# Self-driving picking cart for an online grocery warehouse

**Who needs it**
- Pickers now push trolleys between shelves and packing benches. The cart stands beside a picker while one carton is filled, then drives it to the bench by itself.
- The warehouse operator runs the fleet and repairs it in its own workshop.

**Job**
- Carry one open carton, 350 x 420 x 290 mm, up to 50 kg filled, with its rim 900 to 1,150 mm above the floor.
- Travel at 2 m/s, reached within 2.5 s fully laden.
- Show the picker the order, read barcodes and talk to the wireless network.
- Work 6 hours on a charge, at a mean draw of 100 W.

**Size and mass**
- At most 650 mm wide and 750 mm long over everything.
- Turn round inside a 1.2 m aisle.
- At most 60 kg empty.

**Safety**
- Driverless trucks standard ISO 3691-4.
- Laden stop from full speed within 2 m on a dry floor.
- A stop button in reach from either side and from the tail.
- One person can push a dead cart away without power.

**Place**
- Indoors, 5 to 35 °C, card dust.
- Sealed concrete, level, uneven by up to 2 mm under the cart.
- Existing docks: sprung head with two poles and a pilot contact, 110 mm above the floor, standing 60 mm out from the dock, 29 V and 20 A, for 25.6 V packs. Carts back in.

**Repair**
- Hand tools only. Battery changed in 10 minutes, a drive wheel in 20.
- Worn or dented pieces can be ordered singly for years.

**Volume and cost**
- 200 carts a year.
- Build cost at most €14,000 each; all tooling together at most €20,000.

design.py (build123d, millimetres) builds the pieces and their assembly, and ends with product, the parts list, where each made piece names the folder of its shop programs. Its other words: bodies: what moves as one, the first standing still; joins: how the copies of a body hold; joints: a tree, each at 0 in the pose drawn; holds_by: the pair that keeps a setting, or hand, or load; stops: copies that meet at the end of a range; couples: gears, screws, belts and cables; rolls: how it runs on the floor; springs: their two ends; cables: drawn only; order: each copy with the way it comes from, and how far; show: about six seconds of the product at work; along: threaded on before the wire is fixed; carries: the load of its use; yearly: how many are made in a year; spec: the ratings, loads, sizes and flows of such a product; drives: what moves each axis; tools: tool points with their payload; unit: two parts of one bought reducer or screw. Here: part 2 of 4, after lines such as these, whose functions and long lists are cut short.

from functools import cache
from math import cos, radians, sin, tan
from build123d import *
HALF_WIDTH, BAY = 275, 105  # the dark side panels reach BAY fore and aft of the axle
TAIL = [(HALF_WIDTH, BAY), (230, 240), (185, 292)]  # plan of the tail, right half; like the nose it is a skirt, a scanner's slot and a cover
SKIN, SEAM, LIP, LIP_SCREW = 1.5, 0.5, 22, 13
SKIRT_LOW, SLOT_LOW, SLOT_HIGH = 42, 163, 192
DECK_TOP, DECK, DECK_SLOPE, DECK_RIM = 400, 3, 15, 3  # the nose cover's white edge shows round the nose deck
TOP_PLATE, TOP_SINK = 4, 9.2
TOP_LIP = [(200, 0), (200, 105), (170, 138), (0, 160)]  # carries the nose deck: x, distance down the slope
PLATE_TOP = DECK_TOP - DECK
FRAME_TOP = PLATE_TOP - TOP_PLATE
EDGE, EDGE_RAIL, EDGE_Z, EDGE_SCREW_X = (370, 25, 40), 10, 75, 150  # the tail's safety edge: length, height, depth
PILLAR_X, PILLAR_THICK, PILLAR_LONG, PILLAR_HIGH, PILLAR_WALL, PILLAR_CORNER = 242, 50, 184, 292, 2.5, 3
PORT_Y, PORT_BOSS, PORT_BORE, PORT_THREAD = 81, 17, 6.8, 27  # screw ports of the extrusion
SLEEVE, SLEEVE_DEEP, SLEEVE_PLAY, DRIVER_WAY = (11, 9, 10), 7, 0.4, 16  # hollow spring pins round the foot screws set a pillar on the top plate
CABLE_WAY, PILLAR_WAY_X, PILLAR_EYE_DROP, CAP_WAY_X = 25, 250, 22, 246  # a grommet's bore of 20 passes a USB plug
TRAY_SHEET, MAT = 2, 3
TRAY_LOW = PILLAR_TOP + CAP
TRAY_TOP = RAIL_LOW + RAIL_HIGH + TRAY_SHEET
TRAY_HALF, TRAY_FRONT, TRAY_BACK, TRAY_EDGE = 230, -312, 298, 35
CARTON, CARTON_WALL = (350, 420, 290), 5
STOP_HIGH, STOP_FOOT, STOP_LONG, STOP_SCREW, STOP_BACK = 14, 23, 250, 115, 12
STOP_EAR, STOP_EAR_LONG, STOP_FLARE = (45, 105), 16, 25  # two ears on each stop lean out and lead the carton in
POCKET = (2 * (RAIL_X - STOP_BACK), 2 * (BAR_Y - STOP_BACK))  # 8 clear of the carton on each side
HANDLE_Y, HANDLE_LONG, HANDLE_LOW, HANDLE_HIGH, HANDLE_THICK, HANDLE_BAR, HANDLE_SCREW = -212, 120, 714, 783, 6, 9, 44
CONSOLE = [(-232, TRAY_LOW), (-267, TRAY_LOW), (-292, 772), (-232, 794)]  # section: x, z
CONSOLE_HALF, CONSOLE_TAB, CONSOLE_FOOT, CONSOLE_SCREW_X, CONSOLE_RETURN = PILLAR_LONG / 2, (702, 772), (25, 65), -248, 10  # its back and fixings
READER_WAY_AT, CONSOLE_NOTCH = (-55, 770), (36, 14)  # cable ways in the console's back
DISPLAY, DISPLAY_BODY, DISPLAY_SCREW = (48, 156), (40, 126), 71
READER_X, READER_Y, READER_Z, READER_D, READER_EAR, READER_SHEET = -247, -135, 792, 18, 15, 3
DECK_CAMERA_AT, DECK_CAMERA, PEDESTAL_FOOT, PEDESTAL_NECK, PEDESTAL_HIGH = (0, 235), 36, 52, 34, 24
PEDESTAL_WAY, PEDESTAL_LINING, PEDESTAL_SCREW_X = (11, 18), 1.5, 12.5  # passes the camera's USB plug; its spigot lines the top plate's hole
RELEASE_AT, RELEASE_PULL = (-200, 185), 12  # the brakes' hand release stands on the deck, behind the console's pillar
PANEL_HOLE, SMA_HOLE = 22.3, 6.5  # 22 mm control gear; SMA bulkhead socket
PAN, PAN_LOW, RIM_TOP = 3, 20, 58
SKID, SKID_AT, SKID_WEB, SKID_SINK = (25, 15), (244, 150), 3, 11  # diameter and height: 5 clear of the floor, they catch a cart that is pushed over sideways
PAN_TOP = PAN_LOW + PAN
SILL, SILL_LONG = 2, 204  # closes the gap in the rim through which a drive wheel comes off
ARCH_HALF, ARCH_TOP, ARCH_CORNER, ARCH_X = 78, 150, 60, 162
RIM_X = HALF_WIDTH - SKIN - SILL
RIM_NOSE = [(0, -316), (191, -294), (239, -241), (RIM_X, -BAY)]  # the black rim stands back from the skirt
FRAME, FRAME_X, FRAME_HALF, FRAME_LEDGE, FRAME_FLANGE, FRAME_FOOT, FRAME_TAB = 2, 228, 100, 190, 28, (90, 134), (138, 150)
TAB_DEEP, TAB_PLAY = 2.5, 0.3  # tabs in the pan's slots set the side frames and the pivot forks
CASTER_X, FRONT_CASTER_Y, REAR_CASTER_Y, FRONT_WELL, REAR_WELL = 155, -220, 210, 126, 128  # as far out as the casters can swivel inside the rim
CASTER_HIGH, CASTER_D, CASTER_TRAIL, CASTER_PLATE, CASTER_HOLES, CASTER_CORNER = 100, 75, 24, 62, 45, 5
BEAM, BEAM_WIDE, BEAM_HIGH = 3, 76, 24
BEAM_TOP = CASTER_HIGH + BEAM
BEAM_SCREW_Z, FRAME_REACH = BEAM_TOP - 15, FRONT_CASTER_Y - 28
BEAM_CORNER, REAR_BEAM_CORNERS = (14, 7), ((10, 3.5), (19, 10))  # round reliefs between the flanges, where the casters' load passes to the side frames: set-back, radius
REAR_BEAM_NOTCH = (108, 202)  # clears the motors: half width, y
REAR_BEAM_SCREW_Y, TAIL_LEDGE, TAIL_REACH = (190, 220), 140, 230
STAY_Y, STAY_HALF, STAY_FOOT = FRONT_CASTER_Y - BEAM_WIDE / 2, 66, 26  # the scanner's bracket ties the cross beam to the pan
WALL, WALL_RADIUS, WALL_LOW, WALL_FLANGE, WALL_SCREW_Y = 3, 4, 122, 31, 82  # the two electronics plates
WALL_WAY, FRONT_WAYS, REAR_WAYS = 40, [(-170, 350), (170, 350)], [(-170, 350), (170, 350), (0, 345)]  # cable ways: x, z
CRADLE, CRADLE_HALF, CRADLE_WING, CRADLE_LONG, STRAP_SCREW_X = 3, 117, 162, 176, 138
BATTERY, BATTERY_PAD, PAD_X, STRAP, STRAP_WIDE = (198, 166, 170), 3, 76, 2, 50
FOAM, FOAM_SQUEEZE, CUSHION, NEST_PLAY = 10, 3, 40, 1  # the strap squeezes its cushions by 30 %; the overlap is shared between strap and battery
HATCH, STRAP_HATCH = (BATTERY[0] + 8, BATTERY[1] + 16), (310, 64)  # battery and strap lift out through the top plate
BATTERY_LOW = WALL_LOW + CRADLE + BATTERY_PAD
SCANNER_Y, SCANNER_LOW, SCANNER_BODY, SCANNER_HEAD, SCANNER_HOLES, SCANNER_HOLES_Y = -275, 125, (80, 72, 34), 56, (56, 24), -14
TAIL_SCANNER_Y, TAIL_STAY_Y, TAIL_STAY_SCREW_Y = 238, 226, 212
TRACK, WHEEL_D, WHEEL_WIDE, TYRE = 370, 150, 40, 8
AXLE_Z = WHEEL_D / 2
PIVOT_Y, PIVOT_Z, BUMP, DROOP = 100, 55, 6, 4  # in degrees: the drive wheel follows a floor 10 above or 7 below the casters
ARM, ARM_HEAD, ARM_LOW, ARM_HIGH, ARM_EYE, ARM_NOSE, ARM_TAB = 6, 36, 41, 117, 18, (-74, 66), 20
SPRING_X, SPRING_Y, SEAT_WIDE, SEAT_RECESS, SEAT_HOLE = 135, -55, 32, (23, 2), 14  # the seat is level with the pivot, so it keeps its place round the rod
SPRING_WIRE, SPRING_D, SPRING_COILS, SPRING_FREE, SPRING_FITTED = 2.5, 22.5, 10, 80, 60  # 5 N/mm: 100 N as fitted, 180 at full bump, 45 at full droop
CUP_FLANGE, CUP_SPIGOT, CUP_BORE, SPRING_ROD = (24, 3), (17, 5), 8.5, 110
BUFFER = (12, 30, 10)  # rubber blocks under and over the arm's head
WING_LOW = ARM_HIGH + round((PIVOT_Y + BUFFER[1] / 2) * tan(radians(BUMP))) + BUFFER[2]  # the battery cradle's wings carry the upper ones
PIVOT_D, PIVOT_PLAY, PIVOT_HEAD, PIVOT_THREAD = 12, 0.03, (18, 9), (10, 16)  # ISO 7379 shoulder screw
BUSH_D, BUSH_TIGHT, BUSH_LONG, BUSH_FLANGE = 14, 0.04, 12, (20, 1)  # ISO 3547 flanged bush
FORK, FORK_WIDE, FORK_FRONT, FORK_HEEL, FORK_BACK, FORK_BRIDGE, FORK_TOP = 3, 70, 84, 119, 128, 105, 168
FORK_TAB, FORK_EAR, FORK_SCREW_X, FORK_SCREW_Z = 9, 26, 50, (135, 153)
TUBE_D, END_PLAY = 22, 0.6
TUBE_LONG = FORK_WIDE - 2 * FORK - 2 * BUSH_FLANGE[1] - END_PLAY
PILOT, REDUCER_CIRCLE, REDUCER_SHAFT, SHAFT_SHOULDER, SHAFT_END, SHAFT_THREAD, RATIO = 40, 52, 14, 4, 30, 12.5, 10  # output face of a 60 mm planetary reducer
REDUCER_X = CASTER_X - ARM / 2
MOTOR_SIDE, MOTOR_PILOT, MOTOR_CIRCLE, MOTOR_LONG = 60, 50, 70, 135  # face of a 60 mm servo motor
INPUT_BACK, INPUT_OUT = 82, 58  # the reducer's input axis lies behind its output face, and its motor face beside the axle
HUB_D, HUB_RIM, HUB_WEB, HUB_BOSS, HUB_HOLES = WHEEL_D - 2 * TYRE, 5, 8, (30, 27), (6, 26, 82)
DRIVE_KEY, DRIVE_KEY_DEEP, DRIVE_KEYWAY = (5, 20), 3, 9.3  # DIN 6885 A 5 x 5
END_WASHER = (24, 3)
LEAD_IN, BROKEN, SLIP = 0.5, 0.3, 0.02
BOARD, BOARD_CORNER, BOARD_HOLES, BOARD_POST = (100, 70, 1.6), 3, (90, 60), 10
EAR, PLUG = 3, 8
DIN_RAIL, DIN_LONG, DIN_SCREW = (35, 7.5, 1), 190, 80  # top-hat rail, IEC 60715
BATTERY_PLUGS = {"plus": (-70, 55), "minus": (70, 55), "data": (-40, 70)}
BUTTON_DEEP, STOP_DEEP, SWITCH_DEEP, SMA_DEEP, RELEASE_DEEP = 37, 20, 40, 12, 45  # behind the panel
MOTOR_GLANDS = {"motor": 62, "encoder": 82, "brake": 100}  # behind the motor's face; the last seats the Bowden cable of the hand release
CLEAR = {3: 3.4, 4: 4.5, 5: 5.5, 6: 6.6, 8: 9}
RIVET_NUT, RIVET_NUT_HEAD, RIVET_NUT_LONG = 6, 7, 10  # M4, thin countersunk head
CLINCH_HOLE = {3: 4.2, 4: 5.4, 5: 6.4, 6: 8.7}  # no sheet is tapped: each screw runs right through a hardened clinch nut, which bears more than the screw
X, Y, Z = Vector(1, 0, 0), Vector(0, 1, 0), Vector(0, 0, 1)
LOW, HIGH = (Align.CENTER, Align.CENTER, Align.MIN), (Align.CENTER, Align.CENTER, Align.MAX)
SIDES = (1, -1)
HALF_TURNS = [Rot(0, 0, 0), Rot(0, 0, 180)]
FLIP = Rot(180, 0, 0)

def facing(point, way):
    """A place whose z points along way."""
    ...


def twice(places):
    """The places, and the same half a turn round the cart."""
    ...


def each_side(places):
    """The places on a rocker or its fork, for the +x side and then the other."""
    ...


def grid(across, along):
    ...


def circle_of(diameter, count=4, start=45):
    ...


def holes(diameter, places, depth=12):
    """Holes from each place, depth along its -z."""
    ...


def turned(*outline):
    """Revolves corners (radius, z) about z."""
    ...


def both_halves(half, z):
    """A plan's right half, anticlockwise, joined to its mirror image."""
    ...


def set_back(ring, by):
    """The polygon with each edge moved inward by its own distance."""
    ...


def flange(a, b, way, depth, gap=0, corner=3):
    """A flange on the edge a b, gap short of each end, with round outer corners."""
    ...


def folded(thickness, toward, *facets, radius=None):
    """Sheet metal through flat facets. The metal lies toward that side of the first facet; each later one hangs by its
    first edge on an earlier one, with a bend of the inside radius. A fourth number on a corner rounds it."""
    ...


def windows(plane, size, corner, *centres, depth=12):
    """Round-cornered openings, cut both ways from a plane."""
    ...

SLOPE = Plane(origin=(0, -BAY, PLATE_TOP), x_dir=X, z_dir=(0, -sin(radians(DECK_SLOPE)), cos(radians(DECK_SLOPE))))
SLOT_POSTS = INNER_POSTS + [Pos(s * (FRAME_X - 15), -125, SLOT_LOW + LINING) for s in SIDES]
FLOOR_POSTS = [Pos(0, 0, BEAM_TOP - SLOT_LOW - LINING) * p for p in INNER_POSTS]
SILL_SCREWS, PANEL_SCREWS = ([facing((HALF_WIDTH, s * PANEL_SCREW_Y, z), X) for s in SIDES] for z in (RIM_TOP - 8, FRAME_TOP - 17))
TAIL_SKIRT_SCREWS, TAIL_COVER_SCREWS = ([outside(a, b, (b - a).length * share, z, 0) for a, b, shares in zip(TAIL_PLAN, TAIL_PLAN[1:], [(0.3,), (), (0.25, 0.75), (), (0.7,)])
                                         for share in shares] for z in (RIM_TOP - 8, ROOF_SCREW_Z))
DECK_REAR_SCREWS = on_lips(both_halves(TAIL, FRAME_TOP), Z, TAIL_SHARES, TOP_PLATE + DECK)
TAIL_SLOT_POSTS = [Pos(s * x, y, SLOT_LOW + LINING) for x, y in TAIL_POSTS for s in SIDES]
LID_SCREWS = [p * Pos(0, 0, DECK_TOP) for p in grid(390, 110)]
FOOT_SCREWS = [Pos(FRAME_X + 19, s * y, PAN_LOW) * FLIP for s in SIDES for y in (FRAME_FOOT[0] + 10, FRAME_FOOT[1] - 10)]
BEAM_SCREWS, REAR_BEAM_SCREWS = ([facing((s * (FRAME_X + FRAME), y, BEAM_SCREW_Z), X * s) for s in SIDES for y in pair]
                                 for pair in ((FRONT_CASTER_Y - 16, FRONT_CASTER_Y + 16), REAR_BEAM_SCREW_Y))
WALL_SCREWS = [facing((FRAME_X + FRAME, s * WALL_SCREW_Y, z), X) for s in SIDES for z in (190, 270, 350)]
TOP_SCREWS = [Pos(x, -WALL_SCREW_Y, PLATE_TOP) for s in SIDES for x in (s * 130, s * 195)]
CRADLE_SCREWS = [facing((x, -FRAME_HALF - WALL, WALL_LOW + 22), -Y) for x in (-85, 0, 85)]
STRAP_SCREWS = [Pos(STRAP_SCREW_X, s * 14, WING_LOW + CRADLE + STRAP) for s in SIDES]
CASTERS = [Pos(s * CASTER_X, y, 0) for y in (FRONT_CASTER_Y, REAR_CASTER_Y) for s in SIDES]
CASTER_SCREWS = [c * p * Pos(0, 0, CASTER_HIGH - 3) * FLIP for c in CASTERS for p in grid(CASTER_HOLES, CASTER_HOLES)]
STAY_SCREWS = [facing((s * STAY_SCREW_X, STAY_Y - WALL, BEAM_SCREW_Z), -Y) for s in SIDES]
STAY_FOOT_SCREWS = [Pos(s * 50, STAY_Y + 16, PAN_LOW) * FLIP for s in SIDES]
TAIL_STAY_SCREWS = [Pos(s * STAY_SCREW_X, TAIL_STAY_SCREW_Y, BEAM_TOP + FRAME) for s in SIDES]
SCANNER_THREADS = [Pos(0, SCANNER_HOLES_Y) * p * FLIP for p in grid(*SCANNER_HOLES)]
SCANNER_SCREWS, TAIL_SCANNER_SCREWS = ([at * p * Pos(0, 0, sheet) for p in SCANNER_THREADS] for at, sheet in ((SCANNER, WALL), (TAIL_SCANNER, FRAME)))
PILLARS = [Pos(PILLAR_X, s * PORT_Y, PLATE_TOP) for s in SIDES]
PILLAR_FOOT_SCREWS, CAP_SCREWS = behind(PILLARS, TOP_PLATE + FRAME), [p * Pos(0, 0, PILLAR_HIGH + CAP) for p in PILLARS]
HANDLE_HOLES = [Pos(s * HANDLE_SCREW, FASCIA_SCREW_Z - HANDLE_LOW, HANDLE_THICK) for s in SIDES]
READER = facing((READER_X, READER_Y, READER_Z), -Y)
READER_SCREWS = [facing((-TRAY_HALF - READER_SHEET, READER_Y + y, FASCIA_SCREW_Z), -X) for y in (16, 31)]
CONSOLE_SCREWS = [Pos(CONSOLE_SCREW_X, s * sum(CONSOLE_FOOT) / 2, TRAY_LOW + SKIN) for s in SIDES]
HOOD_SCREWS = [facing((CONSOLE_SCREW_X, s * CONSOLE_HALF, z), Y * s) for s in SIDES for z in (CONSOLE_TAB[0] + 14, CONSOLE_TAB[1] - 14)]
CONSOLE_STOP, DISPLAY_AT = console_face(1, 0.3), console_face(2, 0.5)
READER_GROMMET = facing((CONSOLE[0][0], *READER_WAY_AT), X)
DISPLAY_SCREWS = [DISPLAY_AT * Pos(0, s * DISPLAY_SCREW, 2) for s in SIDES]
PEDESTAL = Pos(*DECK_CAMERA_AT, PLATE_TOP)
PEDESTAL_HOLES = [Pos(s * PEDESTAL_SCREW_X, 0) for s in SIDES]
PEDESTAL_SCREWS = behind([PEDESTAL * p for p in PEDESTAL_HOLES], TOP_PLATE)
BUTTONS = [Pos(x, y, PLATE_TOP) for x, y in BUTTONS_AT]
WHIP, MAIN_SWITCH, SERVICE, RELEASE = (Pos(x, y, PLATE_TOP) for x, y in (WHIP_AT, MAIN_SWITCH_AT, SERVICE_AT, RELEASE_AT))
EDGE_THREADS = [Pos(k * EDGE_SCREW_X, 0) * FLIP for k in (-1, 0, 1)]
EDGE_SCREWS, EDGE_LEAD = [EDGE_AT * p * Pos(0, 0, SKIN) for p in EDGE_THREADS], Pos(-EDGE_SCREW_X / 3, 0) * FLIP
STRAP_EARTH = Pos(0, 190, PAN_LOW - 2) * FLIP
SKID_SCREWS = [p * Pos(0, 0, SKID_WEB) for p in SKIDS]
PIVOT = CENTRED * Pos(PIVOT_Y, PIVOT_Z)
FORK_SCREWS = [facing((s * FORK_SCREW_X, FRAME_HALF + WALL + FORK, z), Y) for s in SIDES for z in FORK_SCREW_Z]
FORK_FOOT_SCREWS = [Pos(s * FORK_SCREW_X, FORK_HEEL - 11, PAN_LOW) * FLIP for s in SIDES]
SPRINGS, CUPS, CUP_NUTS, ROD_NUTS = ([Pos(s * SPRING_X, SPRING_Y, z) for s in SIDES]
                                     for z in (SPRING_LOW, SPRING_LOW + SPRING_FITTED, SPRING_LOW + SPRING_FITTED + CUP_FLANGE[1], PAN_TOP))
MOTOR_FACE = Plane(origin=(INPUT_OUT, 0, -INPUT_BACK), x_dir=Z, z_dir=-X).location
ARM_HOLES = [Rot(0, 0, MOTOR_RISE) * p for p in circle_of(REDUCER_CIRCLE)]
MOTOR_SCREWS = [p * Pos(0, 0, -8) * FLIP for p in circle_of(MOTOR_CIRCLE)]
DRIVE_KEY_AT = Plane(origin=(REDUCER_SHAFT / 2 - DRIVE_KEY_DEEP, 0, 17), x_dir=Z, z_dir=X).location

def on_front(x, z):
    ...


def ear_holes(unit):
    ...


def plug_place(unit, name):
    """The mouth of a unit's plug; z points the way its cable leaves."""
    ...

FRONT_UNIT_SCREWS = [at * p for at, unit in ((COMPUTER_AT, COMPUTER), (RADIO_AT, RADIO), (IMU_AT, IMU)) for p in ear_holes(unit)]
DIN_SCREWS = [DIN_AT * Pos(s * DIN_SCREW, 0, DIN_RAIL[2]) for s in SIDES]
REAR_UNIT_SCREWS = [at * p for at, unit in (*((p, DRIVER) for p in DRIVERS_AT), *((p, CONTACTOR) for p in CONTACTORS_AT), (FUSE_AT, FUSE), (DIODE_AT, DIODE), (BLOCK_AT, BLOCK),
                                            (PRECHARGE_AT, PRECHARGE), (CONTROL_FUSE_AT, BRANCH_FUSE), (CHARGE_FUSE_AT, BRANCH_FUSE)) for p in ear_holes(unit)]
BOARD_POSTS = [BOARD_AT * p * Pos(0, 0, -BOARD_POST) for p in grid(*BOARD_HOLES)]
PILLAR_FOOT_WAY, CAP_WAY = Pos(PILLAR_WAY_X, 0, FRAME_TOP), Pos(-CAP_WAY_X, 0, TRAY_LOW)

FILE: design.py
def make_carton_stop():
    """Stands along x with its foot toward -y; the gap between its ears lets fingers under the carton."""
    half, lean = STOP_LONG / 2, Vector(0, -sin(radians(STOP_FLARE)), cos(radians(STOP_FLARE)))
    with BuildPart() as stop:
        add(folded(TRAY_SHEET, Z, [(-half, 0, 0), (half, 0, 0), (half, -STOP_FOOT, 0, 4), (-half, -STOP_FOOT, 0, 4)],
                   flange((-half, 0, 0), (half, 0, 0), Z, STOP_HIGH, corner=5),
                   *[flange(*[(s * x, 0, STOP_HIGH) for x in STOP_EAR], lean, STOP_EAR_LONG, corner=8) for s in SIDES]))
        holes(CLEAR[4], [Pos(s * STOP_SCREW, -STOP_BACK, TRAY_SHEET) for s in SIDES])
    return stop.part


def make_mat():
    with BuildPart() as mat:
        with BuildSketch():
            RectangleRounded(POCKET[0] - 2, POCKET[1] - 2, 8)
        extrude(amount=MAT)
    return mat.part


def make_handle():
    high = HANDLE_HIGH - HANDLE_LOW
    with BuildPart() as handle:
        with BuildSketch() as outline:
            Rectangle(HANDLE_LONG, high, align=(Align.CENTER, Align.MIN))
            fillet(outline.vertices().group_by(Axis.Y)[-1], 22)
            fillet(outline.vertices().group_by(Axis.Y)[0], 5)
            with Locations((0, high - HANDLE_BAR - 15)):
                RectangleRounded(HANDLE_LONG - 2 * HANDLE_BAR, 30, 13, mode=Mode.SUBTRACT)
        extrude(amount=HANDLE_THICK)
        holes(CLEAR[4], HANDLE_HOLES)
    return handle.part


def make_console():
    """The hood that carries display and stop button. Top, return and both ends hang on the leaning outer face, and stiffen it against a blow on the button."""
    heel, toe, brow, ridge = (Vector(x, 0, z) for x, z in CONSOLE)
    half = Y * CONSOLE_HALF
    with BuildPart() as hood:
        add(folded(SKIN, X, [toe - half, brow - half, brow + half, toe + half],
                   flange(brow - half, brow + half, (ridge - brow).normalized(), (ridge - brow).length, 3.5, 0),
                   *[flange(toe + Y * s * CONSOLE_NOTCH[0] / 2, toe + (half - Y * 5) * s, X, CONSOLE_RETURN, corner=0) for s in SIDES],
                   *[[corner + half * s for corner in (toe, brow, ridge, heel)] for s in SIDES]))
        windows(Plane(DISPLAY_AT), (DISPLAY_BODY[0] + 1, DISPLAY_BODY[1] + 1), 2, (0, 0), depth=4)
        holes(CLINCH_HOLE[3], DISPLAY_SCREWS)
        holes(CLEAR[4], HOOD_SCREWS)
        holes(PANEL_HOLE, [CONSOLE_STOP], 4)
    return hood.part


def make_console_back():
    x, top, half = CONSOLE[0][0], CONSOLE[3][1] - 2.5, CONSOLE_HALF - SKIN
    with BuildPart() as plate:
        add(folded(SKIN, -X, [(x, -half, TRAY_LOW), (x, half, TRAY_LOW), (x, half, top), (x, -half, top)],
                   *[flange(*[(x, s * y, TRAY_LOW) for y in CONSOLE_FOOT], -X, 23) for s in SIDES],
                   *[flange(*[(x, s * half, z) for z in CONSOLE_TAB], -X, 26) for s in SIDES]))
        holes(CLEAR[4], CONSOLE_SCREWS)
        holes(CLINCH_HOLE[4], HOOD_SCREWS)
        holes(CABLE_WAY, [READER_GROMMET], 4)
        windows(Plane.YZ.offset(x), (CONSOLE_NOTCH[0], 2 * CONSOLE_NOTCH[1]), 5, (0, TRAY_LOW), depth=3)
    return plate.part


def make_reader_bracket():
    x, low, high = -TRAY_HALF, TRAY_TOP - TRAY_EDGE + 2, TRAY_TOP - 8
    y, neck, top, inner, outer = READER_Y, READER_Z - READER_EAR, READER_Z + READER_EAR, READER_X + READER_EAR, READER_X - READER_EAR
    with BuildPart() as bracket:
        add(folded(READER_SHEET, Y, [(x, y, low), (x, y, neck), (inner, y, neck), (inner, y, top, READER_EAR - 3), (outer, y, top, READER_EAR - 3), (outer + 6, y, low, 3)],
                   [(x, y, low), (x, y, neck - 3), (x, y + 18, neck - 3, 3), (x, y + 39, high, 3), (x, y + 39, low, 3)]))
        holes(READER_D + 0.5, [READER])
        holes(CLEAR[4], READER_SCREWS)
    return bracket.part


def make_pedestal():
    foot, neck = PEDESTAL_FOOT / 2, PEDESTAL_NECK / 2
    with BuildPart() as pedestal:
        with BuildSketch(Plane.XZ):
            with BuildLine():
                Polyline((neck, PEDESTAL_HIGH), (0, PEDESTAL_HIGH), (0, 0), (foot, 0), (foot, DECK + 2))
                TangentArc((neck, PEDESTAL_HIGH), (foot, DECK + 2), tangent=(0, -1))
            make_face()
        revolve(axis=Axis.Z)
        with BuildSketch():
            RectangleRounded(*[size + 2 * PEDESTAL_LINING for size in PEDESTAL_WAY], 2 + PEDESTAL_LINING)
        extrude(amount=-TOP_PLATE - 1)
        chamfer(pedestal.edges().group_by(Axis.Z)[0], LEAD_IN)
        windows(Plane.XY, PEDESTAL_WAY, 2, (0, 0), depth=PEDESTAL_HIGH)
        holes(CLEAR[3], [p * FLIP for p in PEDESTAL_HOLES], PEDESTAL_HIGH)
    return pedestal.part


def make_carton():
    with BuildPart() as carton:
        Box(*CARTON, align=LOW)
        with Locations((0, 0, CARTON_WALL)):
            Box(CARTON[0] - 2 * CARTON_WALL, CARTON[1] - 2 * CARTON_WALL, CARTON[2], align=LOW, mode=Mode.SUBTRACT)
    return carton.part


# ================================================================ Frame

def make_bottom_pan():
    tail = both_halves(TAIL, PAN_LOW)
    tail = set_back(tail + [Vector(-HALF_WIDTH, 0, PAN_LOW), Vector(HALF_WIDTH, 0, PAN_LOW)], [SKIN] * 5 + [SKIN + SILL, 0, SKIN + SILL])[:6]
    front = [Vector(-RIM_X, -ARCH_HALF, PAN_LOW), *both_halves(RIM_NOSE, PAN_LOW), Vector(RIM_X, -ARCH_HALF, PAN_LOW)]
    rear = [Vector(RIM_X, ARCH_HALF, PAN_LOW), *tail, Vector(-RIM_X, ARCH_HALF, PAN_LOW)]
    right, left = ([(s * ARCH_X, s * y, PAN_LOW, 8) for y in (-ARCH_HALF, ARCH_HALF)] for s in SIDES)
    floor = Plane.XY.offset(PAN_TOP)
    with BuildPart() as pan:
        add(folded(PAN, Z, front + right + rear + left, *[flange(a, b, Z, RIM_TOP - PAN_LOW, 3.5) for rim in (front, rear) for a, b in zip(rim, rim[1:])]))
        for well, casters in ((FRONT_WELL, CASTERS[:2]), (REAR_WELL, CASTERS[2:])):
            holes(well, [c * Pos(0, 0, PAN_TOP) for c in casters])
        windows(floor, (110, 320), 15, (0, 0))  # air for the motors
        holes(DRIVER_WAY, twice([Pos(PILLAR_X, s * PORT_Y, PAN_TOP) for s in SIDES]))  # the pillars' screws are driven through these
        windows(floor, (FRAME + 1, FRAME_TAB[1] - FRAME_TAB[0] + 2 * TAB_PLAY), 0.5, *[(sx * (FRAME_X + FRAME / 2), sy * sum(FRAME_TAB) / 2) for sx in SIDES for sy in SIDES])
        windows(floor, (FORK + 1, FORK_TAB + TAB_PLAY), 0.5, *[(side * CASTER_X + s * (FORK_WIDE - FORK) / 2, FORK_FRONT + FORK_TAB / 2) for side in SIDES for s in SIDES])
        holes(CLEAR[5], twice(FOOT_SCREWS) + STAY_FOOT_SCREWS + each_side(FORK_FOOT_SCREWS))
        holes(CLINCH_HOLE[5], [STRAP_EARTH] + SKID_SCREWS)
        holes(CLEAR[8], ROD_NUTS)
        holes(CLINCH_HOLE[4], twice(SILL_SCREWS) + TAIL_SKIRT_SCREWS)
    return pan.part


def make_skid():
    """Turned from bar. Its top lies on z = 0, and its screw's head is sunk well clear of the floor."""
    bore, sink, r, high = CLEAR[5] / 2, SKID_SINK / 2, SKID[0] / 2, SKID[1]
    with BuildPart() as skid:
        turned((bore, 0), (r, 0), (r, high - 1), (r - 1, high), (sink, high), (sink, SKID_WEB), (bore, SKID_WEB))
    return skid.part


def make_side_frame():
    """The +x one. It reaches fore and aft to the casters' beams, below the scanners' plane."""
    x, half, out, ledge, (near, far) = FRAME_X, FRAME_HALF, HALF_WIDTH - SKIN, SLOT_LOW - FRAME, FRAME_TAB
    leg = [(ARCH_HALF, ARCH_TOP, ARCH_CORNER), (ARCH_HALF, PAN_TOP, 0), (near, PAN_TOP, 0), (near, PAN_TOP - TAB_DEEP, 0), (far, PAN_TOP - TAB_DEEP, 0), (far, PAN_TOP + 15, 5)]
    over, under = BEAM_TOP + 5, BEAM_TOP - BEAM_HIGH - 5
    rear = [(TAIL_REACH, under, 8), (TAIL_REACH, over, 8), (TAIL_LEDGE, ledge, 0), (half, ledge, 3), (half, FRAME_TOP, 0)]
    front = [(-half, FRAME_TOP, 0), (-half, ledge, 3), (-FRAME_LEDGE, ledge, 0), (FRAME_REACH, over, 8), (FRAME_REACH, under, 8)]
    with BuildPart() as frame:
        add(folded(FRAME, X, [(x, *corner) for corner in leg + rear + front] + [(x, -y, z, r) for y, z, r in leg[::-1]],
                   *[flange(*[(x, s * y, PAN_TOP) for y in FRAME_FOOT], X, FRAME_FLANGE + FRAME) for s in SIDES],
                   flange((x, -half, FRAME_TOP), (x, half, FRAME_TOP), X, out - x, corner=0),
                   flange((out, -half, FRAME_TOP), (out, half, FRAME_TOP), -Z, 25),
                   *[flange((x, s * (half + 12), ledge), (x, s * end, ledge), -X, FRAME_FLANGE - FRAME) for s, end in zip(SIDES, (TAIL_LEDGE, FRAME_LEDGE))]))
        windows(Plane.YZ.offset(x), (126, 180), 15, (0, 275), depth=3)
        holes(CLEAR[5], BEAM_SCREWS[:2] + REAR_BEAM_SCREWS[:2] + WALL_SCREWS)
        holes(CLINCH_HOLE[5], FOOT_SCREWS)
        holes(CLEAR[8], PILLAR_FOOT_SCREWS)
        holes(CABLE_WAY, [PILLAR_FOOT_WAY], 3)
        holes(CLINCH_HOLE[4], PANEL_SCREWS + SLOT_POSTS[2:3] + TAIL_SLOT_POSTS[2:3])
    return frame.part


def make_right_side_frame():
    left = make_side_frame()
    with BuildPart() as frame:
        mirror(left, about=Plane.YZ)
    return frame.part


def make_cross_beam():
    """A channel that lies over the front casters, open side down."""
    front, back, (cut, relief) = FRONT_CASTER_Y - BEAM_WIDE / 2, FRONT_CASTER_Y + BEAM_WIDE / 2, BEAM_CORNER
    half = [(FRAME_X - cut, front, 0), (FRAME_X - cut, front + cut, relief), (FRAME_X, front + cut, 0),
            (FRAME_X, back - cut, 0), (FRAME_X - cut, back - cut, relief), (FRAME_X - cut, back, 0)]
    ring = [(x, y, BEAM_TOP, r) for x, y, r in half] + [(-x, y, BEAM_TOP, r) for x, y, r in half[::-1]]
    with BuildPart() as beam:
        add(folded(BEAM, -Z, ring, *[flange(ring[k - 1][:3], ring[k][:3], -Z, BEAM_HIGH) for k in range(0, len(ring), 3)]))
        holes(CLINCH_HOLE[6], CASTER_SCREWS[:8])
        holes(CLINCH_HOLE[5], BEAM_SCREWS)
        holes(CLINCH_HOLE[4], STAY_SCREWS + FLOOR_POSTS)
        windows(Plane.XY.offset(BEAM_TOP), (100, 36), 10, (0, FRONT_CASTER_Y))
    return beam.part


def make_rear_beam():
    """A channel over the rear casters, notched where the motors swing."""
    front, back, (notch_x, notch_y) = REAR_CASTER_Y - BEAM_WIDE / 2, REAR_CASTER_Y + BEAM_WIDE / 2, REAR_BEAM_NOTCH
    (fore, fore_relief), (aft, aft_relief) = REAR_BEAM_CORNERS
    half = [(notch_x, notch_y, 5), (notch_x, front, 0), (FRAME_X - fore, front, 0), (FRAME_X - fore, front + fore, fore_relief), (FRAME_X, front + fore, 0),
            (FRAME_X, TAIL_REACH, 0), (FRAME_X - aft, TAIL_REACH, aft_relief), (FRAME_X - aft, back, 0)]
    ring = [(x, y, BEAM_TOP, r) for x, y, r in half] + [(-x, y, BEAM_TOP, r) for x, y, r in half[::-1]]
    with BuildPart() as beam:
        add(folded(BEAM, -Z, ring, flange(*[(s * (FRAME_X - aft), back, BEAM_TOP) for s in SIDES], -Z, BEAM_HIGH),
                   *[flange((s * (notch_x + 3), front, BEAM_TOP), (s * (FRAME_X - fore), front, BEAM_TOP), -Z, BEAM_HIGH) for s in SIDES],
                   *[flange((s * FRAME_X, front + fore, BEAM_TOP), (s * FRAME_X, TAIL_REACH, BEAM_TOP), -Z, BEAM_HIGH) for s in SIDES]))
        holes(CLINCH_HOLE[6], CASTER_SCREWS[8:])
        holes(CLINCH_HOLE[5], REAR_BEAM_SCREWS)
        holes(CLINCH_HOLE[4], TAIL_STAY_SCREWS)
    return beam.part


def electronics_plate(ways):
    """Stands across the front of the drive bay; the rear one is turned round."""
    y, x = -FRAME_HALF - WALL, FRAME_X
    add(folded(WALL, Y, [(-x, y, WALL_LOW, 5), (x, y, WALL_LOW, 5), (x, y, FRAME_TOP), (-x, y, FRAME_TOP)],
               *[flange((s * x, y, SLOT_LOW), (s * x, y, FRAME_TOP), Y, WALL_FLANGE, 10) for s in SIDES],
               *[flange((s * HATCH[0] / 2, y, FRAME_TOP), (s * x, y, FRAME_TOP), Y, WALL_FLANGE, 10) for s in SIDES], radius=WALL_RADIUS))
    holes(CLINCH_HOLE[5], [p for p in twice(WALL_SCREWS) if p.position.Y < 0])
    holes(CLINCH_HOLE[4], TOP_SCREWS)
    holes(CLEAR[5], CRADLE_SCREWS)
    holes(WALL_WAY, ways)


def make_front_plate():
    with BuildPart() as plate:
        electronics_plate([on_front(x, z) for x, z in FRONT_WAYS])
        holes(CLINCH_HOLE[4], FRONT_UNIT_SCREWS + DIN_SCREWS)
        holes(CLINCH_HOLE[3], [p * FLIP for p in BOARD_POSTS])
    return plate.part


def make_rear_plate():
    with BuildPart() as plate:
        electronics_plate([on_front(-x, z) for x, z in REAR_WAYS])
        holes(CLINCH_HOLE[4], [HALF_TURNS[1] * p for p in REAR_UNIT_SCREWS])
        holes(CLINCH_HOLE[5], [HALF_TURNS[1] * p for p in each_side(FORK_SCREWS)])
    return plate.part


def make_battery_cradle():
    x, y, top = CRADLE_HALF, FRAME_HALF, WING_LOW
    sides = [flange((s * x, -y, WALL_LOW), (s * x, y, WALL_LOW), Z, top - WALL_LOW, y - CRADLE_LONG / 2, 0) for s in SIDES]
    with BuildPart() as cradle:
        add(folded(CRADLE, Z, [(-x, -y, WALL_LOW), (x, -y, WALL_LOW), (x, y, WALL_LOW), (-x, y, WALL_LOW)],
                   *[flange((-x, s * y, WALL_LOW), (x, s * y, WALL_LOW), Z, 32, 20) for s in SIDES], *sides,
                   *[flange((s * x, -CRADLE_LONG / 2, top), (s * x, CRADLE_LONG / 2, top), X * s, CRADLE_WING - x, corner=8) for s in SIDES]))
        windows(Plane.XY.offset(WALL_LOW), (106, 140), 15, (0, 0))
        holes(CLINCH_HOLE[5], twice(CRADLE_SCREWS + STRAP_SCREWS))
    return cradle.part


def make_battery_strap():
    x, half, low = CRADLE_HALF - CRADLE, STRAP_WIDE / 2, WING_LOW + CRADLE
    top = BATTERY_LOW + BATTERY[2] + FOAM - FOAM_SQUEEZE
    with BuildPart() as strap:
        add(folded(STRAP, Z, [(-x, -half, top), (x, -half, top), (x, half, top), (-x, half, top)],
                   *[flange((s * x, -half, top), (s * x, half, top), -Z, top - low, corner=0) for s in SIDES],
                   *[flange((s * x, -half, low), (s * x, half, low), X * s, 35, corner=5) for s in SIDES]))
        holes(CLEAR[5], twice(STRAP_SCREWS))
    return strap.part


def make_battery_pad():
    with BuildPart() as pad:
        with BuildSketch():
            RectangleRounded(CUSHION, BATTERY[1] - 6, 5)
        extrude(amount=BATTERY_PAD)
    return pad.part


def make_battery_cushion():
    with BuildPart() as cushion:
        with BuildSketch():
            RectangleRounded(CUSHION, CUSHION, 5)
        extrude(amount=FOAM)
    return cushion.part


def make_battery_nest():
    """Fills the cradle's floor round the battery's foot."""
    with BuildPart() as nest:
        with BuildSketch():
            RectangleRounded(2 * (CRADLE_HALF - 2 * CRADLE), 2 * (FRAME_HALF - 2 * CRADLE), 5)
            RectangleRounded(BATTERY[0] + 2 * NEST_PLAY, BATTERY[1] + 2 * NEST_PLAY, 5, mode=Mode.SUBTRACT)
        extrude(amount=FOAM)
    return nest.part

def make_top_plate():
    edge = Vector(-HALF_WIDTH, -BAY, PLATE_TOP), Vector(HALF_WIDTH, -BAY, PLATE_TOP)
    lip = [SLOPE.from_local_coords((s * x, -down)) for s, corners in ((-1, TOP_LIP[:1]), (1, TOP_LIP), (-1, TOP_LIP[-2:0:-1])) for x, down in corners]
    with BuildPart() as plate:
        add(folded(TOP_PLATE, -Z, [*edge, *both_halves(TAIL, PLATE_TOP)], lip, radius=5))
        with BuildSketch(Plane.XY.offset(PLATE_TOP)):
            RectangleRounded(*HATCH, 5)
            RectangleRounded(*STRAP_HATCH, 10)
        extrude(amount=-TOP_PLATE, mode=Mode.SUBTRACT)
        windows(SLOPE, (110, 80), 15, *[(s * 70, -80) for s in SIDES])  # the slot roof's screws are driven through these
        windows(Plane.XY.offset(PLATE_TOP), (120, 65), 15, *[(s * 105, 212) for s in SIDES])
        with Locations(*twice(TOP_SCREWS)):
            CounterSinkHole(CLEAR[4] / 2, TOP_SINK / 2, TOP_PLATE, 90)
        holes(SLEEVE[0] + SLEEVE_PLAY, twice(PILLARS))
        holes(CABLE_WAY + 6, twice([PILLAR_FOOT_WAY * FLIP]))  # clears the grommet's brim
        holes(CLEAR[4], DECK_REAR_SCREWS)
        holes(CLINCH_HOLE[4], LID_SCREWS)
        holes(CLEAR[3], PEDESTAL_SCREWS)
        windows(Plane(PEDESTAL), [size + 2 * PEDESTAL_LINING + 0.5 for size in PEDESTAL_WAY], 2 + PEDESTAL_LINING, (0, 0))
        holes(PANEL_HOLE, BUTTONS + [MAIN_SWITCH, SERVICE, RELEASE])
        holes(SMA_HOLE, [WHIP])
    return plate.part


def make_scanner_bracket():
    """Stands on the pan, is screwed to the cross beam, and carries the scanner on its top flange."""
    y, low, top, half, tip = STAY_Y, PAN_TOP + WALL, SCANNER_LOW, STAY_HALF, SCANNER_Y - SCANNER_BODY[1] / 2
    with BuildPart() as bracket:
        add(folded(WALL, -Y, [(-half, y, low), (half, y, low), (half, y, top), (-half, y, top)], flange((-half, y, low), (half, y, low), Y, STAY_FOOT),
                   [(-half, y, top), (half, y, top), (half, y - 20, top), (38, tip, top, 5), (-38, tip, top, 5), (-half, y - 20, top)], radius=WALL_RADIUS))
        holes(CLEAR[4], STAY_SCREWS + SCANNER_SCREWS)
        holes(CLINCH_HOLE[5], STAY_FOOT_SCREWS)
    return bracket.part


def make_tail_scanner_bracket():
    """Stands on the rear beam; the charge lead passes under its shelf."""
    y, low, top, half, tip = TAIL_STAY_Y, BEAM_TOP + FRAME, SCANNER_LOW, STAY_HALF, TAIL_SCANNER_Y + SCANNER_BODY[1] / 2
    with BuildPart() as bracket:
        add(folded(FRAME, Y, [(-half, y, low), (half, y, low), (half, y, top), (-half, y, top)], flange((-half, y, low), (half, y, low), -Y, y - REAR_BEAM_NOTCH[1]),
                   [(-half, y, top), (half, y, top), (half, y + 20, top), (38, tip, top, 5), (-38, tip, top, 5), (-half, y + 20, top)]))
        holes(CLEAR[4], TAIL_STAY_SCREWS + TAIL_SCANNER_SCREWS)
    return bracket.part


# ================================================================ Drive and suspension

def arm_outline(pilot=PILOT):
    """The rocker's arm from the side: x runs toward the tail, y up. The head carries the reducer, and a slot in the nose sets the spring's seat."""
    (nose, nose_high), tail = ARM_NOSE, PIVOT_Y + ARM_EYE
    corners = [(nose, ARM_LOW, 8), (ARM_HEAD, ARM_LOW, 0), (tail, PIVOT_Z - ARM_EYE - 1, 16), (tail, PIVOT_Z + ARM_EYE - 3, 16),
               (ARM_HEAD, ARM_HIGH, 20), (-ARM_HEAD, ARM_HIGH, 18), (-ARM_HEAD, nose_high, 8), (nose, nose_high, 8)]
    with BuildSketch() as outline:
        Polygon(*[corner[:2] for corner in corners], align=None)
        for x, y, radius in corners:
            if radius:
                fillet(outline.vertices().sort_by_distance((x, y))[0], radius)
        with Locations((0, AXLE_Z)):
            Circle(pilot / 2, mode=Mode.SUBTRACT)
        with Locations((PIVOT_Y, PIVOT_Z)):
            Circle((TUBE_D + TAB_PLAY) / 2, mode=Mode.SUBTRACT)
        with Locations((SPRING_Y, PIVOT_Z - ARM / 2)):
            Rectangle(ARM_TAB + TAB_PLAY, ARM + TAB_PLAY, mode=Mode.SUBTRACT)
    return outline.sketch


def make_rocker_arm():
    """Either face takes the reducer and the spring's seat, so one arm serves both sides."""
    with BuildPart() as arm:
        extrude(arm_outline(), amount=ARM / 2, both=True)
        with Locations(*[Pos(0, AXLE_Z) * side * Pos(0, 0, ARM / 2) for side in (Rot(0, 0, 0), FLIP)]):
            CounterSinkHole(PILOT / 2, PILOT / 2 + LEAD_IN, ARM, 90)
        holes(CLEAR[5], [Pos(0, AXLE_Z, ARM / 2) * p for p in ARM_HOLES])
    return arm.part


def seat_outline():
    """About the spring's axis; the tab, toward +x, goes through the arm."""
    shoulder = CASTER_X - ARM / 2 - SPRING_X
    with BuildSketch() as outline:
        with Locations((shoulder, 0)):
            Rectangle(shoulder + SEAT_WIDE / 2, SEAT_WIDE, align=(Align.MAX, Align.CENTER))
            Rectangle(ARM, ARM_TAB, align=(Align.MIN, Align.CENTER))
        fillet(outline.vertices().group_by(Axis.X)[0], 10)
        Circle(SEAT_HOLE / 2, mode=Mode.SUBTRACT)
    return outline.sketch


def make_spring_seat():
    with BuildPart() as seat:
        extrude(seat_outline(), amount=-ARM)
        holes(SEAT_RECESS[0], [Location()], SEAT_RECESS[1])
    return seat.part


def make_drive_spring():
    return tube(SPRING_D, SPRING_D - 2 * SPRING_WIRE, SPRING_FITTED)


def make_spring_cup():
    """Centres the spring's top on the rod; its flange stands on z = 0."""
    bore, brim, top, spigot, low, c = CUP_BORE / 2, CUP_FLANGE[0] / 2, CUP_FLANGE[1], CUP_SPIGOT[0] / 2, -CUP_SPIGOT[1], BROKEN
    with BuildPart() as cup:
        turned((bore + c, low), (spigot - LEAD_IN, low), (spigot, low + LEAD_IN), (spigot, 0), (brim - c, 0), (brim, c), (brim, top - c), (brim - c, top),
               (bore + c, top), (bore, top - c), (bore, low + c))
    return cup.part


def make_pivot_tube():
    """Both bush seats are one bore, reamed after welding."""
    bore, outer, end, c = BUSH_D / 2, TUBE_D / 2, TUBE_LONG / 2, LEAD_IN
    with BuildPart() as sleeve:
        turned((bore + c, -end), (outer - c, -end), (outer, c - end), (outer, end - c), (outer - c, end), (bore + c, end), (bore, end - c), (bore, c - end))
    return sleeve.part


def make_pivot_fork(pin_hole=True):
    """Straddles a rocker. Its ears pass the weight to the rear plate; its tabs and feet pass the wheel's thrust to the pan."""
    half, ear, under, foot, tab = FORK_WIDE / 2, FRAME_HALF + WALL + FORK, WALL_LOW - 2, PAN_TOP + FORK, FORK_FRONT + FORK_TAB
    cheek = [(FORK_BACK, FORK_BRIDGE, 0), (FORK_BACK, FORK_TOP, 0), (ear, FORK_TOP, 0), (ear, under, 0), (FORK_FRONT, under, 15), (FORK_FRONT, PAN_TOP - TAB_DEEP, 0),
             (tab, PAN_TOP - TAB_DEEP, 0), (tab, foot, 0), (FORK_HEEL, foot, 0), (FORK_HEEL, FORK_BRIDGE, 0)]
    with BuildPart() as fork:
        add(folded(FORK, -Y, [(-half, FORK_BACK, FORK_BRIDGE), (half, FORK_BACK, FORK_BRIDGE), (half, FORK_BACK, FORK_TOP), (-half, FORK_BACK, FORK_TOP)],
                   *[[(s * half, *corner) for corner in cheek] for s in SIDES],
                   *[flange((s * half, ear, under + 6), (s * half, ear, FORK_TOP), X * s, FORK_EAR) for s in SIDES],
                   *[flange((s * half, tab + 4, foot), (s * half, FORK_HEEL, foot), X * s, FORK_EAR) for s in SIDES]))
        holes(CLEAR[5], FORK_SCREWS)
        holes(CLINCH_HOLE[5], FORK_FOOT_SCREWS)
        if pin_hole:  # reamed through both cheeks after folding
            holes(PIVOT_D, [PIVOT * Pos(0, 0, half)], FORK_WIDE)
    return fork.part


def make_buffer():
    with BuildPart() as block:
        with BuildSketch():
            RectangleRounded(*BUFFER[:2], 1)
        extrude(amount=BUFFER[2])
    return block.part


def make_end_washer():
    a, b, long, c = CLEAR[5] / 2, END_WASHER[0] / 2, END_WASHER[1], BROKEN
    with BuildPart() as washer:
        turned((a + c, 0), (b - c, 0), (b, c), (b, long - c), (b - c, long), (a + c, long), (a, long - c), (a, c))
    return washer.part


def make_motion_board():
    with BuildPart() as board:
        with BuildSketch():
            RectangleRounded(*BOARD[:2], BOARD_CORNER)
        extrude(amount=BOARD[2])
        holes(3.2, [p * Pos(0, 0, BOARD[2]) for p in grid(*BOARD_HOLES)])
    return board.part


# ================================================================ Bought mechanics

def tube(outer, bore, long):
    with BuildPart() as piece:
        Cylinder(outer / 2, long, align=LOW)
        Hole(bore / 2)
    return piece.part


def keyseat():
    with BuildSketch(Plane(DRIVE_KEY_AT)) as seat:
        SlotOverall(DRIVE_KEY[1], DRIVE_KEY[0])
    extrude(seat.sketch, amount=DRIVE_KEY_DEEP, mode=Mode.SUBTRACT)


def make_pivot_bush():
    """The flange stands on z = 0."""
    bore, body, brim, top = PIVOT_D / 2, (BUSH_D + BUSH_TIGHT) / 2, BUSH_FLANGE[0] / 2, BUSH_FLANGE[1]
    low = top - BUSH_LONG
    with BuildPart() as bush:
        turned((bore, low), (body - LEAD_IN, low), (body, low + LEAD_IN), (body, 0), (brim, 0), (brim, top), (bore + LEAD_IN, top), (bore, top - LEAD_IN))
    return bush.part


def make_pivot_screw():
    """Origin under the head."""
    shoulder, head, high, thread, tip = (PIVOT_D - PIVOT_PLAY) / 2, PIVOT_HEAD[0] / 2, PIVOT_HEAD[1], PIVOT_THREAD[0] / 2, -FORK_WIDE - PIVOT_THREAD[1]
    with BuildPart() as piece:
        turned((0, tip), (thread - 1, tip), (thread, tip + 1), (thread, -FORK_WIDE), (shoulder - BROKEN, -FORK_WIDE), (shoulder, BROKEN - FORK_WIDE), (shoulder, 0),
               (head, 0), (head, high - 1), (head - 1, high), (0, high))
        with BuildSketch(Plane.XY.offset(high)):
            RegularPolygon(3, 6, major_radius=False)
        extrude(amount=-5, mode=Mode.SUBTRACT)
    return piece.part


def make_wheel_hub():
    """The boss, which seats on the shoulder of the reducer's shaft, stands on z = 0."""
    bore, boss, top, rim = REDUCER_SHAFT / 2, HUB_BOSS[0] / 2, HUB_BOSS[1], HUB_D / 2
    inner = (TRACK - WHEEL_WIDE) / 2 - REDUCER_X - SHAFT_SHOULDER
    with BuildPart() as hub:
        turned((bore + BROKEN, 0), (boss, 0), (boss, top - HUB_WEB), (rim - HUB_RIM, top - HUB_WEB), (rim - HUB_RIM, inner), (rim, inner), (rim, inner + WHEEL_WIDE),
               (rim - HUB_RIM, inner + WHEEL_WIDE), (rim - HUB_RIM, top), (bore, top), (bore, BROKEN))
        holes(HUB_HOLES[1], [p * Pos(0, 0, top) for p in circle_of(HUB_HOLES[2], HUB_HOLES[0], 30)])
        Box(DRIVE_KEYWAY, DRIVE_KEY[0], top, align=(Align.MIN, Align.CENTER, Align.MIN), mode=Mode.SUBTRACT)
    return hub.part


def make_tyre():
    with BuildPart() as tyre:
        Cylinder(WHEEL_D / 2, WHEEL_WIDE)
        fillet(tyre.edges().filter_by(GeomType.CIRCLE), 4)
        Hole(HUB_D / 2)
    return tyre.part


def make_reducer_case():
    """Right-angle planetary reducer; the output face is at z = 0."""
    side = MOTOR_SIDE
    with BuildPart() as case:
        Cylinder(side / 2, INPUT_BACK - side / 2, align=HIGH)
        Cylinder(PILOT / 2 - SLIP / 2, 3, align=LOW)
        with BuildSketch(Plane.XZ):
            with Locations((0, -INPUT_BACK)):
                RectangleRounded(side, side, 8)
        extrude(amount=side / 2, both=True)
        with Locations(MOTOR_FACE):
            Cylinder(side / 2 - 3, INPUT_OUT - side / 2, align=LOW)
        with BuildSketch(Plane(MOTOR_FACE)):
            RectangleRounded(side, side, 4)
        extrude(amount=14)
        holes(17.1, [Pos(0, 0, 3)], INPUT_BACK)
        holes(24.2, [MOTOR_FACE * FLIP], INPUT_OUT + 12)
        holes(MOTOR_PILOT, [MOTOR_FACE * FLIP], 4)
        holes(5, circle_of(REDUCER_CIRCLE), 13)
        holes(5, [MOTOR_FACE * p * FLIP for p in circle_of(MOTOR_CIRCLE)], 14)
    return case.part


def make_reducer_output():
    r, end = (REDUCER_SHAFT - SLIP) / 2, Pos(0, 0, SHAFT_END)
    with BuildPart() as output:
        turned((0, 12.3 - INPUT_BACK), (8.5, 12.3 - INPUT_BACK), (8.5, SHAFT_SHOULDER), (r, SHAFT_SHOULDER), (r, SHAFT_END - LEAD_IN), (r - LEAD_IN, SHAFT_END), (0, SHAFT_END))
        keyseat()
        holes(5, [end], SHAFT_THREAD)
    return output.part


def make_reducer_input():
    """The input pinion's sleeve, keyed to the motor's shaft; drawn from the motor's face."""
    with BuildPart() as sleeve:
        turned((REDUCER_SHAFT / 2, 5), (12, 5), (12, INPUT_OUT + 11.5), (0, INPUT_OUT + 11.5), (0, 30), (REDUCER_SHAFT / 2, 30))
        Box(DRIVE_KEYWAY, DRIVE_KEY[0], 30, align=(Align.MIN, Align.CENTER, Align.MIN), mode=Mode.SUBTRACT)
    return sleeve.part


def make_motor_case():
    """Flange, stator, brake and encoder cap, from the face at z = 0 backward."""
    with BuildPart() as case:
        with BuildSketch():
            RectangleRounded(MOTOR_SIDE, MOTOR_SIDE, 4)
        extrude(amount=-8)
        for start, end, under in ((8, 70, 0), (70, 72, 1), (72, 108, 0), (108, MOTOR_LONG, 2)):
            with BuildSketch(Plane.XY.offset(-start)):
                RegularPolygon(MOTOR_SIDE / 2 - under, 8, major_radius=False, rotation=22.5)
            extrude(amount=start - end)
        Cylinder(MOTOR_PILOT / 2 - SLIP, 3, align=LOW)
        with Locations(*[facing((0, MOTOR_SIDE / 2, -back), Y) for back in MOTOR_GLANDS.values()]):
            Cylinder(6, PLUG, align=LOW)
        holes(REDUCER_SHAFT + 0.1, [Pos(0, 0, 3)], 120)
        holes(33, [Pos(0, 0, -17)], 46)
        holes(CLEAR[5], MOTOR_SCREWS, 8)
    return case.part


def make_motor_rotor():
    r = REDUCER_SHAFT / 2
    with BuildPart() as rotor:
        turned((0, -116), (r, -116), (r, -62.8), (16, -62.8), (16, -17.2), (r, -17.2), (r, 29.5), (r - 0.5, 30), (0, 30))
        keyseat()
    return rotor.part


def make_key():
    with BuildPart() as piece:
        with BuildSketch():
            SlotOverall(DRIVE_KEY[1], DRIVE_KEY[0])
        extrude(amount=DRIVE_KEY[0])
    return piece.part


def make_caster_plate():
    with BuildPart() as plate:
        with BuildSketch(Plane.XY.offset(CASTER_HIGH)):
            RectangleRounded(CASTER_PLATE, CASTER_PLATE, CASTER_CORNER)
        extrude(amount=-3)
        turned((0, 83), (11, 83), (11, 86), (6, 86), (6, 93), (23, 93), (23, CASTER_HIGH - 3), (0, CASTER_HIGH - 3))
        holes(CLEAR[6], [p * Pos(0, 0, CASTER_HIGH) for p in grid(CASTER_HOLES, CASTER_HOLES)])
    return plate.part


def make_caster_fork():
    axle = (CASTER_TRAIL, CASTER_D / 2)
    with BuildPart() as fork:
        with BuildSketch(Plane.YZ):
            Polygon((-17, 87), (-17, 76), (axle[0] - 7, axle[1] - 8), (axle[0] + 9, axle[1] - 8), (axle[0] + 9, axle[1] + 8), (17, 87), align=None)
        extrude(amount=15.5, both=True)
        Box(26, 120, 87, align=LOW, mode=Mode.SUBTRACT)
        turned((6.05, 86.05), (24, 86.05), (24, 92.95), (6.05, 92.95))
        with Locations(facing((0, *axle), X)):
            Cylinder(4, 34)
    return fork.part


def make_caster_wheel():
    r = CASTER_D / 2
    with BuildPart() as wheel:
        turned((4.05, -12.9), (11, -12.9), (13, -6), (r - 11, -6), (r - 9, -12), (r - 2.5, -12), (r, -9), (r, 9), (r - 2.5, 12), (r - 9, 12), (r - 11, 6), (13, 6), (11, 12.9), (4.05, 12.9))
    return wheel.part


def hexagon(flats, z, high):
    with BuildSketch(Plane.XY.offset(z)) as outline:
        RegularPolygon(flats / 2, 6, major_radius=False)
    extrude(outline.sketch, amount=high)


def standoff(long):
    with BuildPart() as post:
        hexagon(7, 0, long)
        Cylinder(2, 8, align=HIGH)
        holes(4, [Pos(0, 0, long)], 10)
    return post.part


def screw(d, long, head, high, button=False):
    """Origin under the head."""
    with BuildPart() as piece:
        top = [(head / 2, 0.15 * high), (0.45 * head, 0.4 * high), (0.35 * head, 0.75 * high), (0.2 * head, high)] if button else [(head / 2, 0.9 * high), (0.45 * head, high)]
        turned((0, -long), (0.39 * d, -long), (d / 2, 0.11 * d - long), (d / 2, 0), (head / 2, 0), *top, (0, high))
    return piece.part


@cache
def button_screw(d, long):  # ISO 7380
    return screw(d, long, *{3: (5.7, 1.65), 4: (7.6, 2.2), 5: (9.5, 2.75), 6: (10.5, 3.3), 8: (14, 4.4)}[d], button=True)


@cache
def cap_screw(d, long):  # ISO 4762
    return screw(d, long, {3: 5.5, 5: 8.5, 6: 10, 8: 13}[d], d)


def make_spring_rod():  # ISO 4017 M8
    with BuildPart() as piece:
        turned((0, -SPRING_ROD), (3.4, -SPRING_ROD), (4, 0.6 - SPRING_ROD), (4, 0), (0, 0))
        hexagon(13, 0, 5.3)
    return piece.part


def make_top_screw():  # ISO 10642 M4 x 12
    with BuildPart() as piece:
        turned((0, -12), (1.6, -12), (2, -11.6), (2, -2.48), (4.48, 0), (0, 0))
    return piece.part


@cache
def clinch_nut(d):
    body, high = {3: (6.3, 1.5), 4: (7.9, 2), 5: (8.7, 2), 6: (11, 4)}[d]
    with BuildPart() as nut:
        turned((d / 2, -0.9), (CLINCH_HOLE[d] / 2, -0.9), (CLINCH_HOLE[d] / 2, 0), (body / 2, 0), (body / 2, high), (d / 2, high))
    return nut.part


def make_rivet_nut():  # drawn without the bulge that setting raises behind the wall
    body, head = RIVET_NUT / 2, RIVET_NUT_HEAD / 2
    with BuildPart() as nut:
        turned((2, 0), (2, -RIVET_NUT_LONG), (body, -RIVET_NUT_LONG), (body, body - head), (head, 0))
    return nut.part


def hex_nut(d, locking=False):  # ISO 4032; ISO 7040 with its nylon insert
    flats, high, collar = {8: (13, 6.8, 9.2), 10: (16, 8.4, 11.4)}[d]
    with BuildPart() as nut:
        hexagon(flats, 0, high)
        if locking:
            Cylinder(flats / 2 - 0.5, collar, align=LOW)
        Hole(d / 2)
    return nut.part


@cache
def panel_nut(d, flats):
    with BuildPart() as nut:
        hexagon(flats, 0, 3)
        Hole(d / 2)
    return nut.part


def grommet(hole, sheet):
    """The sheet lies just under z = 0."""
    bore, neck, brim = hole / 2 - 2.5, hole / 2, hole / 2 + 2.5
    with BuildPart() as piece:
        turned((bore, 1.5), (brim - 1, 1.5), (brim, 0), (neck, 0), (neck, -sheet), (neck + 1, -sheet), (neck, -sheet - 1.5), (bore, -sheet - 1.5))
    return piece.part


def make_earth_strap():
    with BuildPart() as strap:
        with BuildSketch(Plane.YZ):
            Polygon((-10, PAN_LOW), (12, PAN_LOW), (35, 1.5), (34, 0), (11.3, PAN_LOW - 2), (-10, PAN_LOW - 2), align=None)
        extrude(amount=10, both=True)
        holes(CLEAR[5], [Pos(0, 0, PAN_LOW)])
    return strap.part


# ================================================================ Bought electrics

def cased(unit, fins=0):
    """A boxed unit with its plugs, standing on z = 0 by its ears or hooked on the rail."""
    (wide, high, deep), ears, plugs = unit
    with BuildPart() as box:
        with BuildSketch():
            RectangleRounded(wide, high, 2)
        extrude(amount=deep)
        if ears:
            with BuildSketch():
                RectangleRounded(max(wide, ears[0] + 14), max(high, ears[1] + 14), 2)
            extrude(amount=EAR)
            holes(CLEAR[4], ear_holes(unit))
        else:
            Box(wide, high, 3, align=LOW, mode=Mode.SUBTRACT)
            Box(wide, DIN_RAIL[0] - 1.2, DIN_RAIL[1], align=LOW, mode=Mode.SUBTRACT)
            with Locations((0, 0, DIN_RAIL[1])):
                Box(wide, DIN_RAIL[0], DIN_RAIL[2], align=HIGH, mode=Mode.SUBTRACT)
        if fins:
            with Locations(*[(8 * (k + 1) - wide / 2, 0, deep) for k in range(fins)]):
                Box(4, high, 6, align=HIGH, mode=Mode.SUBTRACT)
        with Locations(*[plug_place(unit, name) for name in plugs]):
            Box(14, 10, PLUG, align=HIGH)
    return box.part


def make_din_rail():
    wide, high, sheet = DIN_RAIL
    with BuildPart() as rail:
        Box(DIN_LONG, wide - 8, high, align=LOW)
        with Locations((0, 0, high)):
            Box(DIN_LONG, wide, sheet, align=HIGH)
            Box(DIN_LONG, wide - 8 - 2 * sheet, high - sheet, align=HIGH, mode=Mode.SUBTRACT)
        holes(CLEAR[4], [Pos(s * DIN_SCREW, 0, sheet) for s in SIDES])
    return rail.part


def make_battery():
    with BuildPart() as pack:
        with BuildSketch():
            RectangleRounded(*BATTERY[:2], 6)
        extrude(amount=BATTERY[2])
        with Locations(*[(x, y, BATTERY[2]) for x, y in BATTERY_PLUGS.values()]):
            Box(20, 16, 2 * PLUG, align=LOW)
        with Locations((0, 0, BATTERY[2])):  # its carrying strap lies flat over the centre of mass, under the hold-down
            Box(25, 130, 6, align=LOW)
            Box(25, 110, 4, align=LOW, mode=Mode.SUBTRACT)
    return pack.part


def make_scanner():
    wide, long, high = SCANNER_BODY
    with BuildPart() as scanner:
        with BuildSketch():
            RectangleRounded(wide, long, 10)
        extrude(amount=high)
        r, top = SCANNER_HEAD / 2, SLOT_HIGH + 6 - SCANNER_LOW
        turned((0, high), (r, high), (r, high + 6), (r - 3, high + 6), (r, top - 8), (r, top - 2), (r - 2, top), (0, top))
        with Locations(*[facing((s * wide / 2, 0, 15), X * s) for s in SIDES]):
            Cylinder(6, PLUG, align=LOW)
        holes(4, SCANNER_THREADS, 8)
    return scanner.part


def panel_body():
    """The threaded barrel of 22 mm control gear, with its plug, under z = 0."""
    turned((0, 0), (11, 0), (11, -12), (10, -12), (10, PLUG - BUTTON_DEEP), (5, PLUG - BUTTON_DEEP), (5, -BUTTON_DEEP), (0, -BUTTON_DEEP))


def make_push_button():  # its plunger is one with its body
    with BuildPart() as button:
        panel_body()
        turned((0, 0), (14, 0), (14, 5), (12.5, 7), (10.5, 7), (10.5, 6), (10, 6), (9.5, 8), (0, 8))
    return button.part


def make_service_socket():
    with BuildPart() as socket:
        panel_body()
        turned((0, 0), (18, 0), (18, 11), (16, 13), (0, 13))
    return socket.part


def make_main_switch():
    with BuildPart() as switch:
        with Locations((0, 0, -TOP_PLATE)):
            Box(48, 44, SWITCH_DEEP, align=HIGH)
        with Locations((0, 0, 7)):
            Cylinder(11, 7 + TOP_PLATE, align=HIGH)
        with Locations(*[(s * 10, 0, -TOP_PLATE - SWITCH_DEEP) for s in SIDES]):
            Cylinder(6, PLUG, align=HIGH)
    return switch.part


def make_switch_knob():  # the quarter-turn grip is one with the threaded bezel
    with BuildPart() as knob:
        turned((11, 0), (23, 0), (23, 8), (21, 10), (0, 10), (0, 8), (11, 8))
        with BuildSketch(Plane.XY.offset(10)):
            SlotOverall(40, 10)
        extrude(amount=7)
    return knob.part


def make_stop_body():
    with BuildPart() as body:
        turned((0, -STOP_DEEP), (10, -STOP_DEEP), (10, -9), (11, -9), (11, 0), (14.5, 0), (14.5, 7), (13.5, 8), (6.05, 8), (6.05, 1), (7.5, 1), (7.5, -5), (0, -5))
    return body.part


def make_stop_head():
    with BuildPart() as head:
        turned((0, -1), (7.4, -1), (7.4, 1), (6, 1), (6, 12.5), (15, 12.5), (15, 18), (13, 20.5), (8, 22), (0, 22.5))
    return head.part


def make_release_body():
    with BuildPart() as body:
        turned((0, -RELEASE_DEEP), (10, -RELEASE_DEEP), (10, -12), (11, -12), (11, 0), (14, 0), (14, 5), (4.05, 5), (4.05, -20), (5.5, -20), (5.5, -23 - RELEASE_PULL), (0, -23 - RELEASE_PULL))
    return body.part


def make_release_knob():
    with BuildPart() as knob:
        turned((0, -23 - RELEASE_PULL), (5.4, -23 - RELEASE_PULL), (5.4, -20 - RELEASE_PULL), (4, -20 - RELEASE_PULL), (4, 5), (7, 5), (7, 16), (16, 19), (16, 23), (14, 25), (0, 25))
    return knob.part


def make_safety_edge(long=EDGE[0], bores=EDGE_THREADS, lead=EDGE_LEAD):
    """A hollow rubber lip on an aluminium rail, which stands on z = 0; 28 of its depth gives way."""
    high, deep = EDGE[1:]
    with BuildPart() as edge:
        with BuildSketch(Plane.YZ) as section:
            Rectangle(high, deep, align=(Align.CENTER, Align.MIN))
            fillet(section.vertices().group_by(Axis.Y)[-1], 11)
            with Locations((high / 2, EDGE_RAIL), (-high / 2, EDGE_RAIL)):
                Rectangle(2, 1, mode=Mode.SUBTRACT)
        extrude(amount=long / 2, both=True)
        with Locations(lead):
            Cylinder(5, PLUG, align=LOW)
        holes(4, bores, EDGE_RAIL - 1)
    return edge.part


def aerial_socket():
    Cylinder(3, SMA_DEEP, align=HIGH)
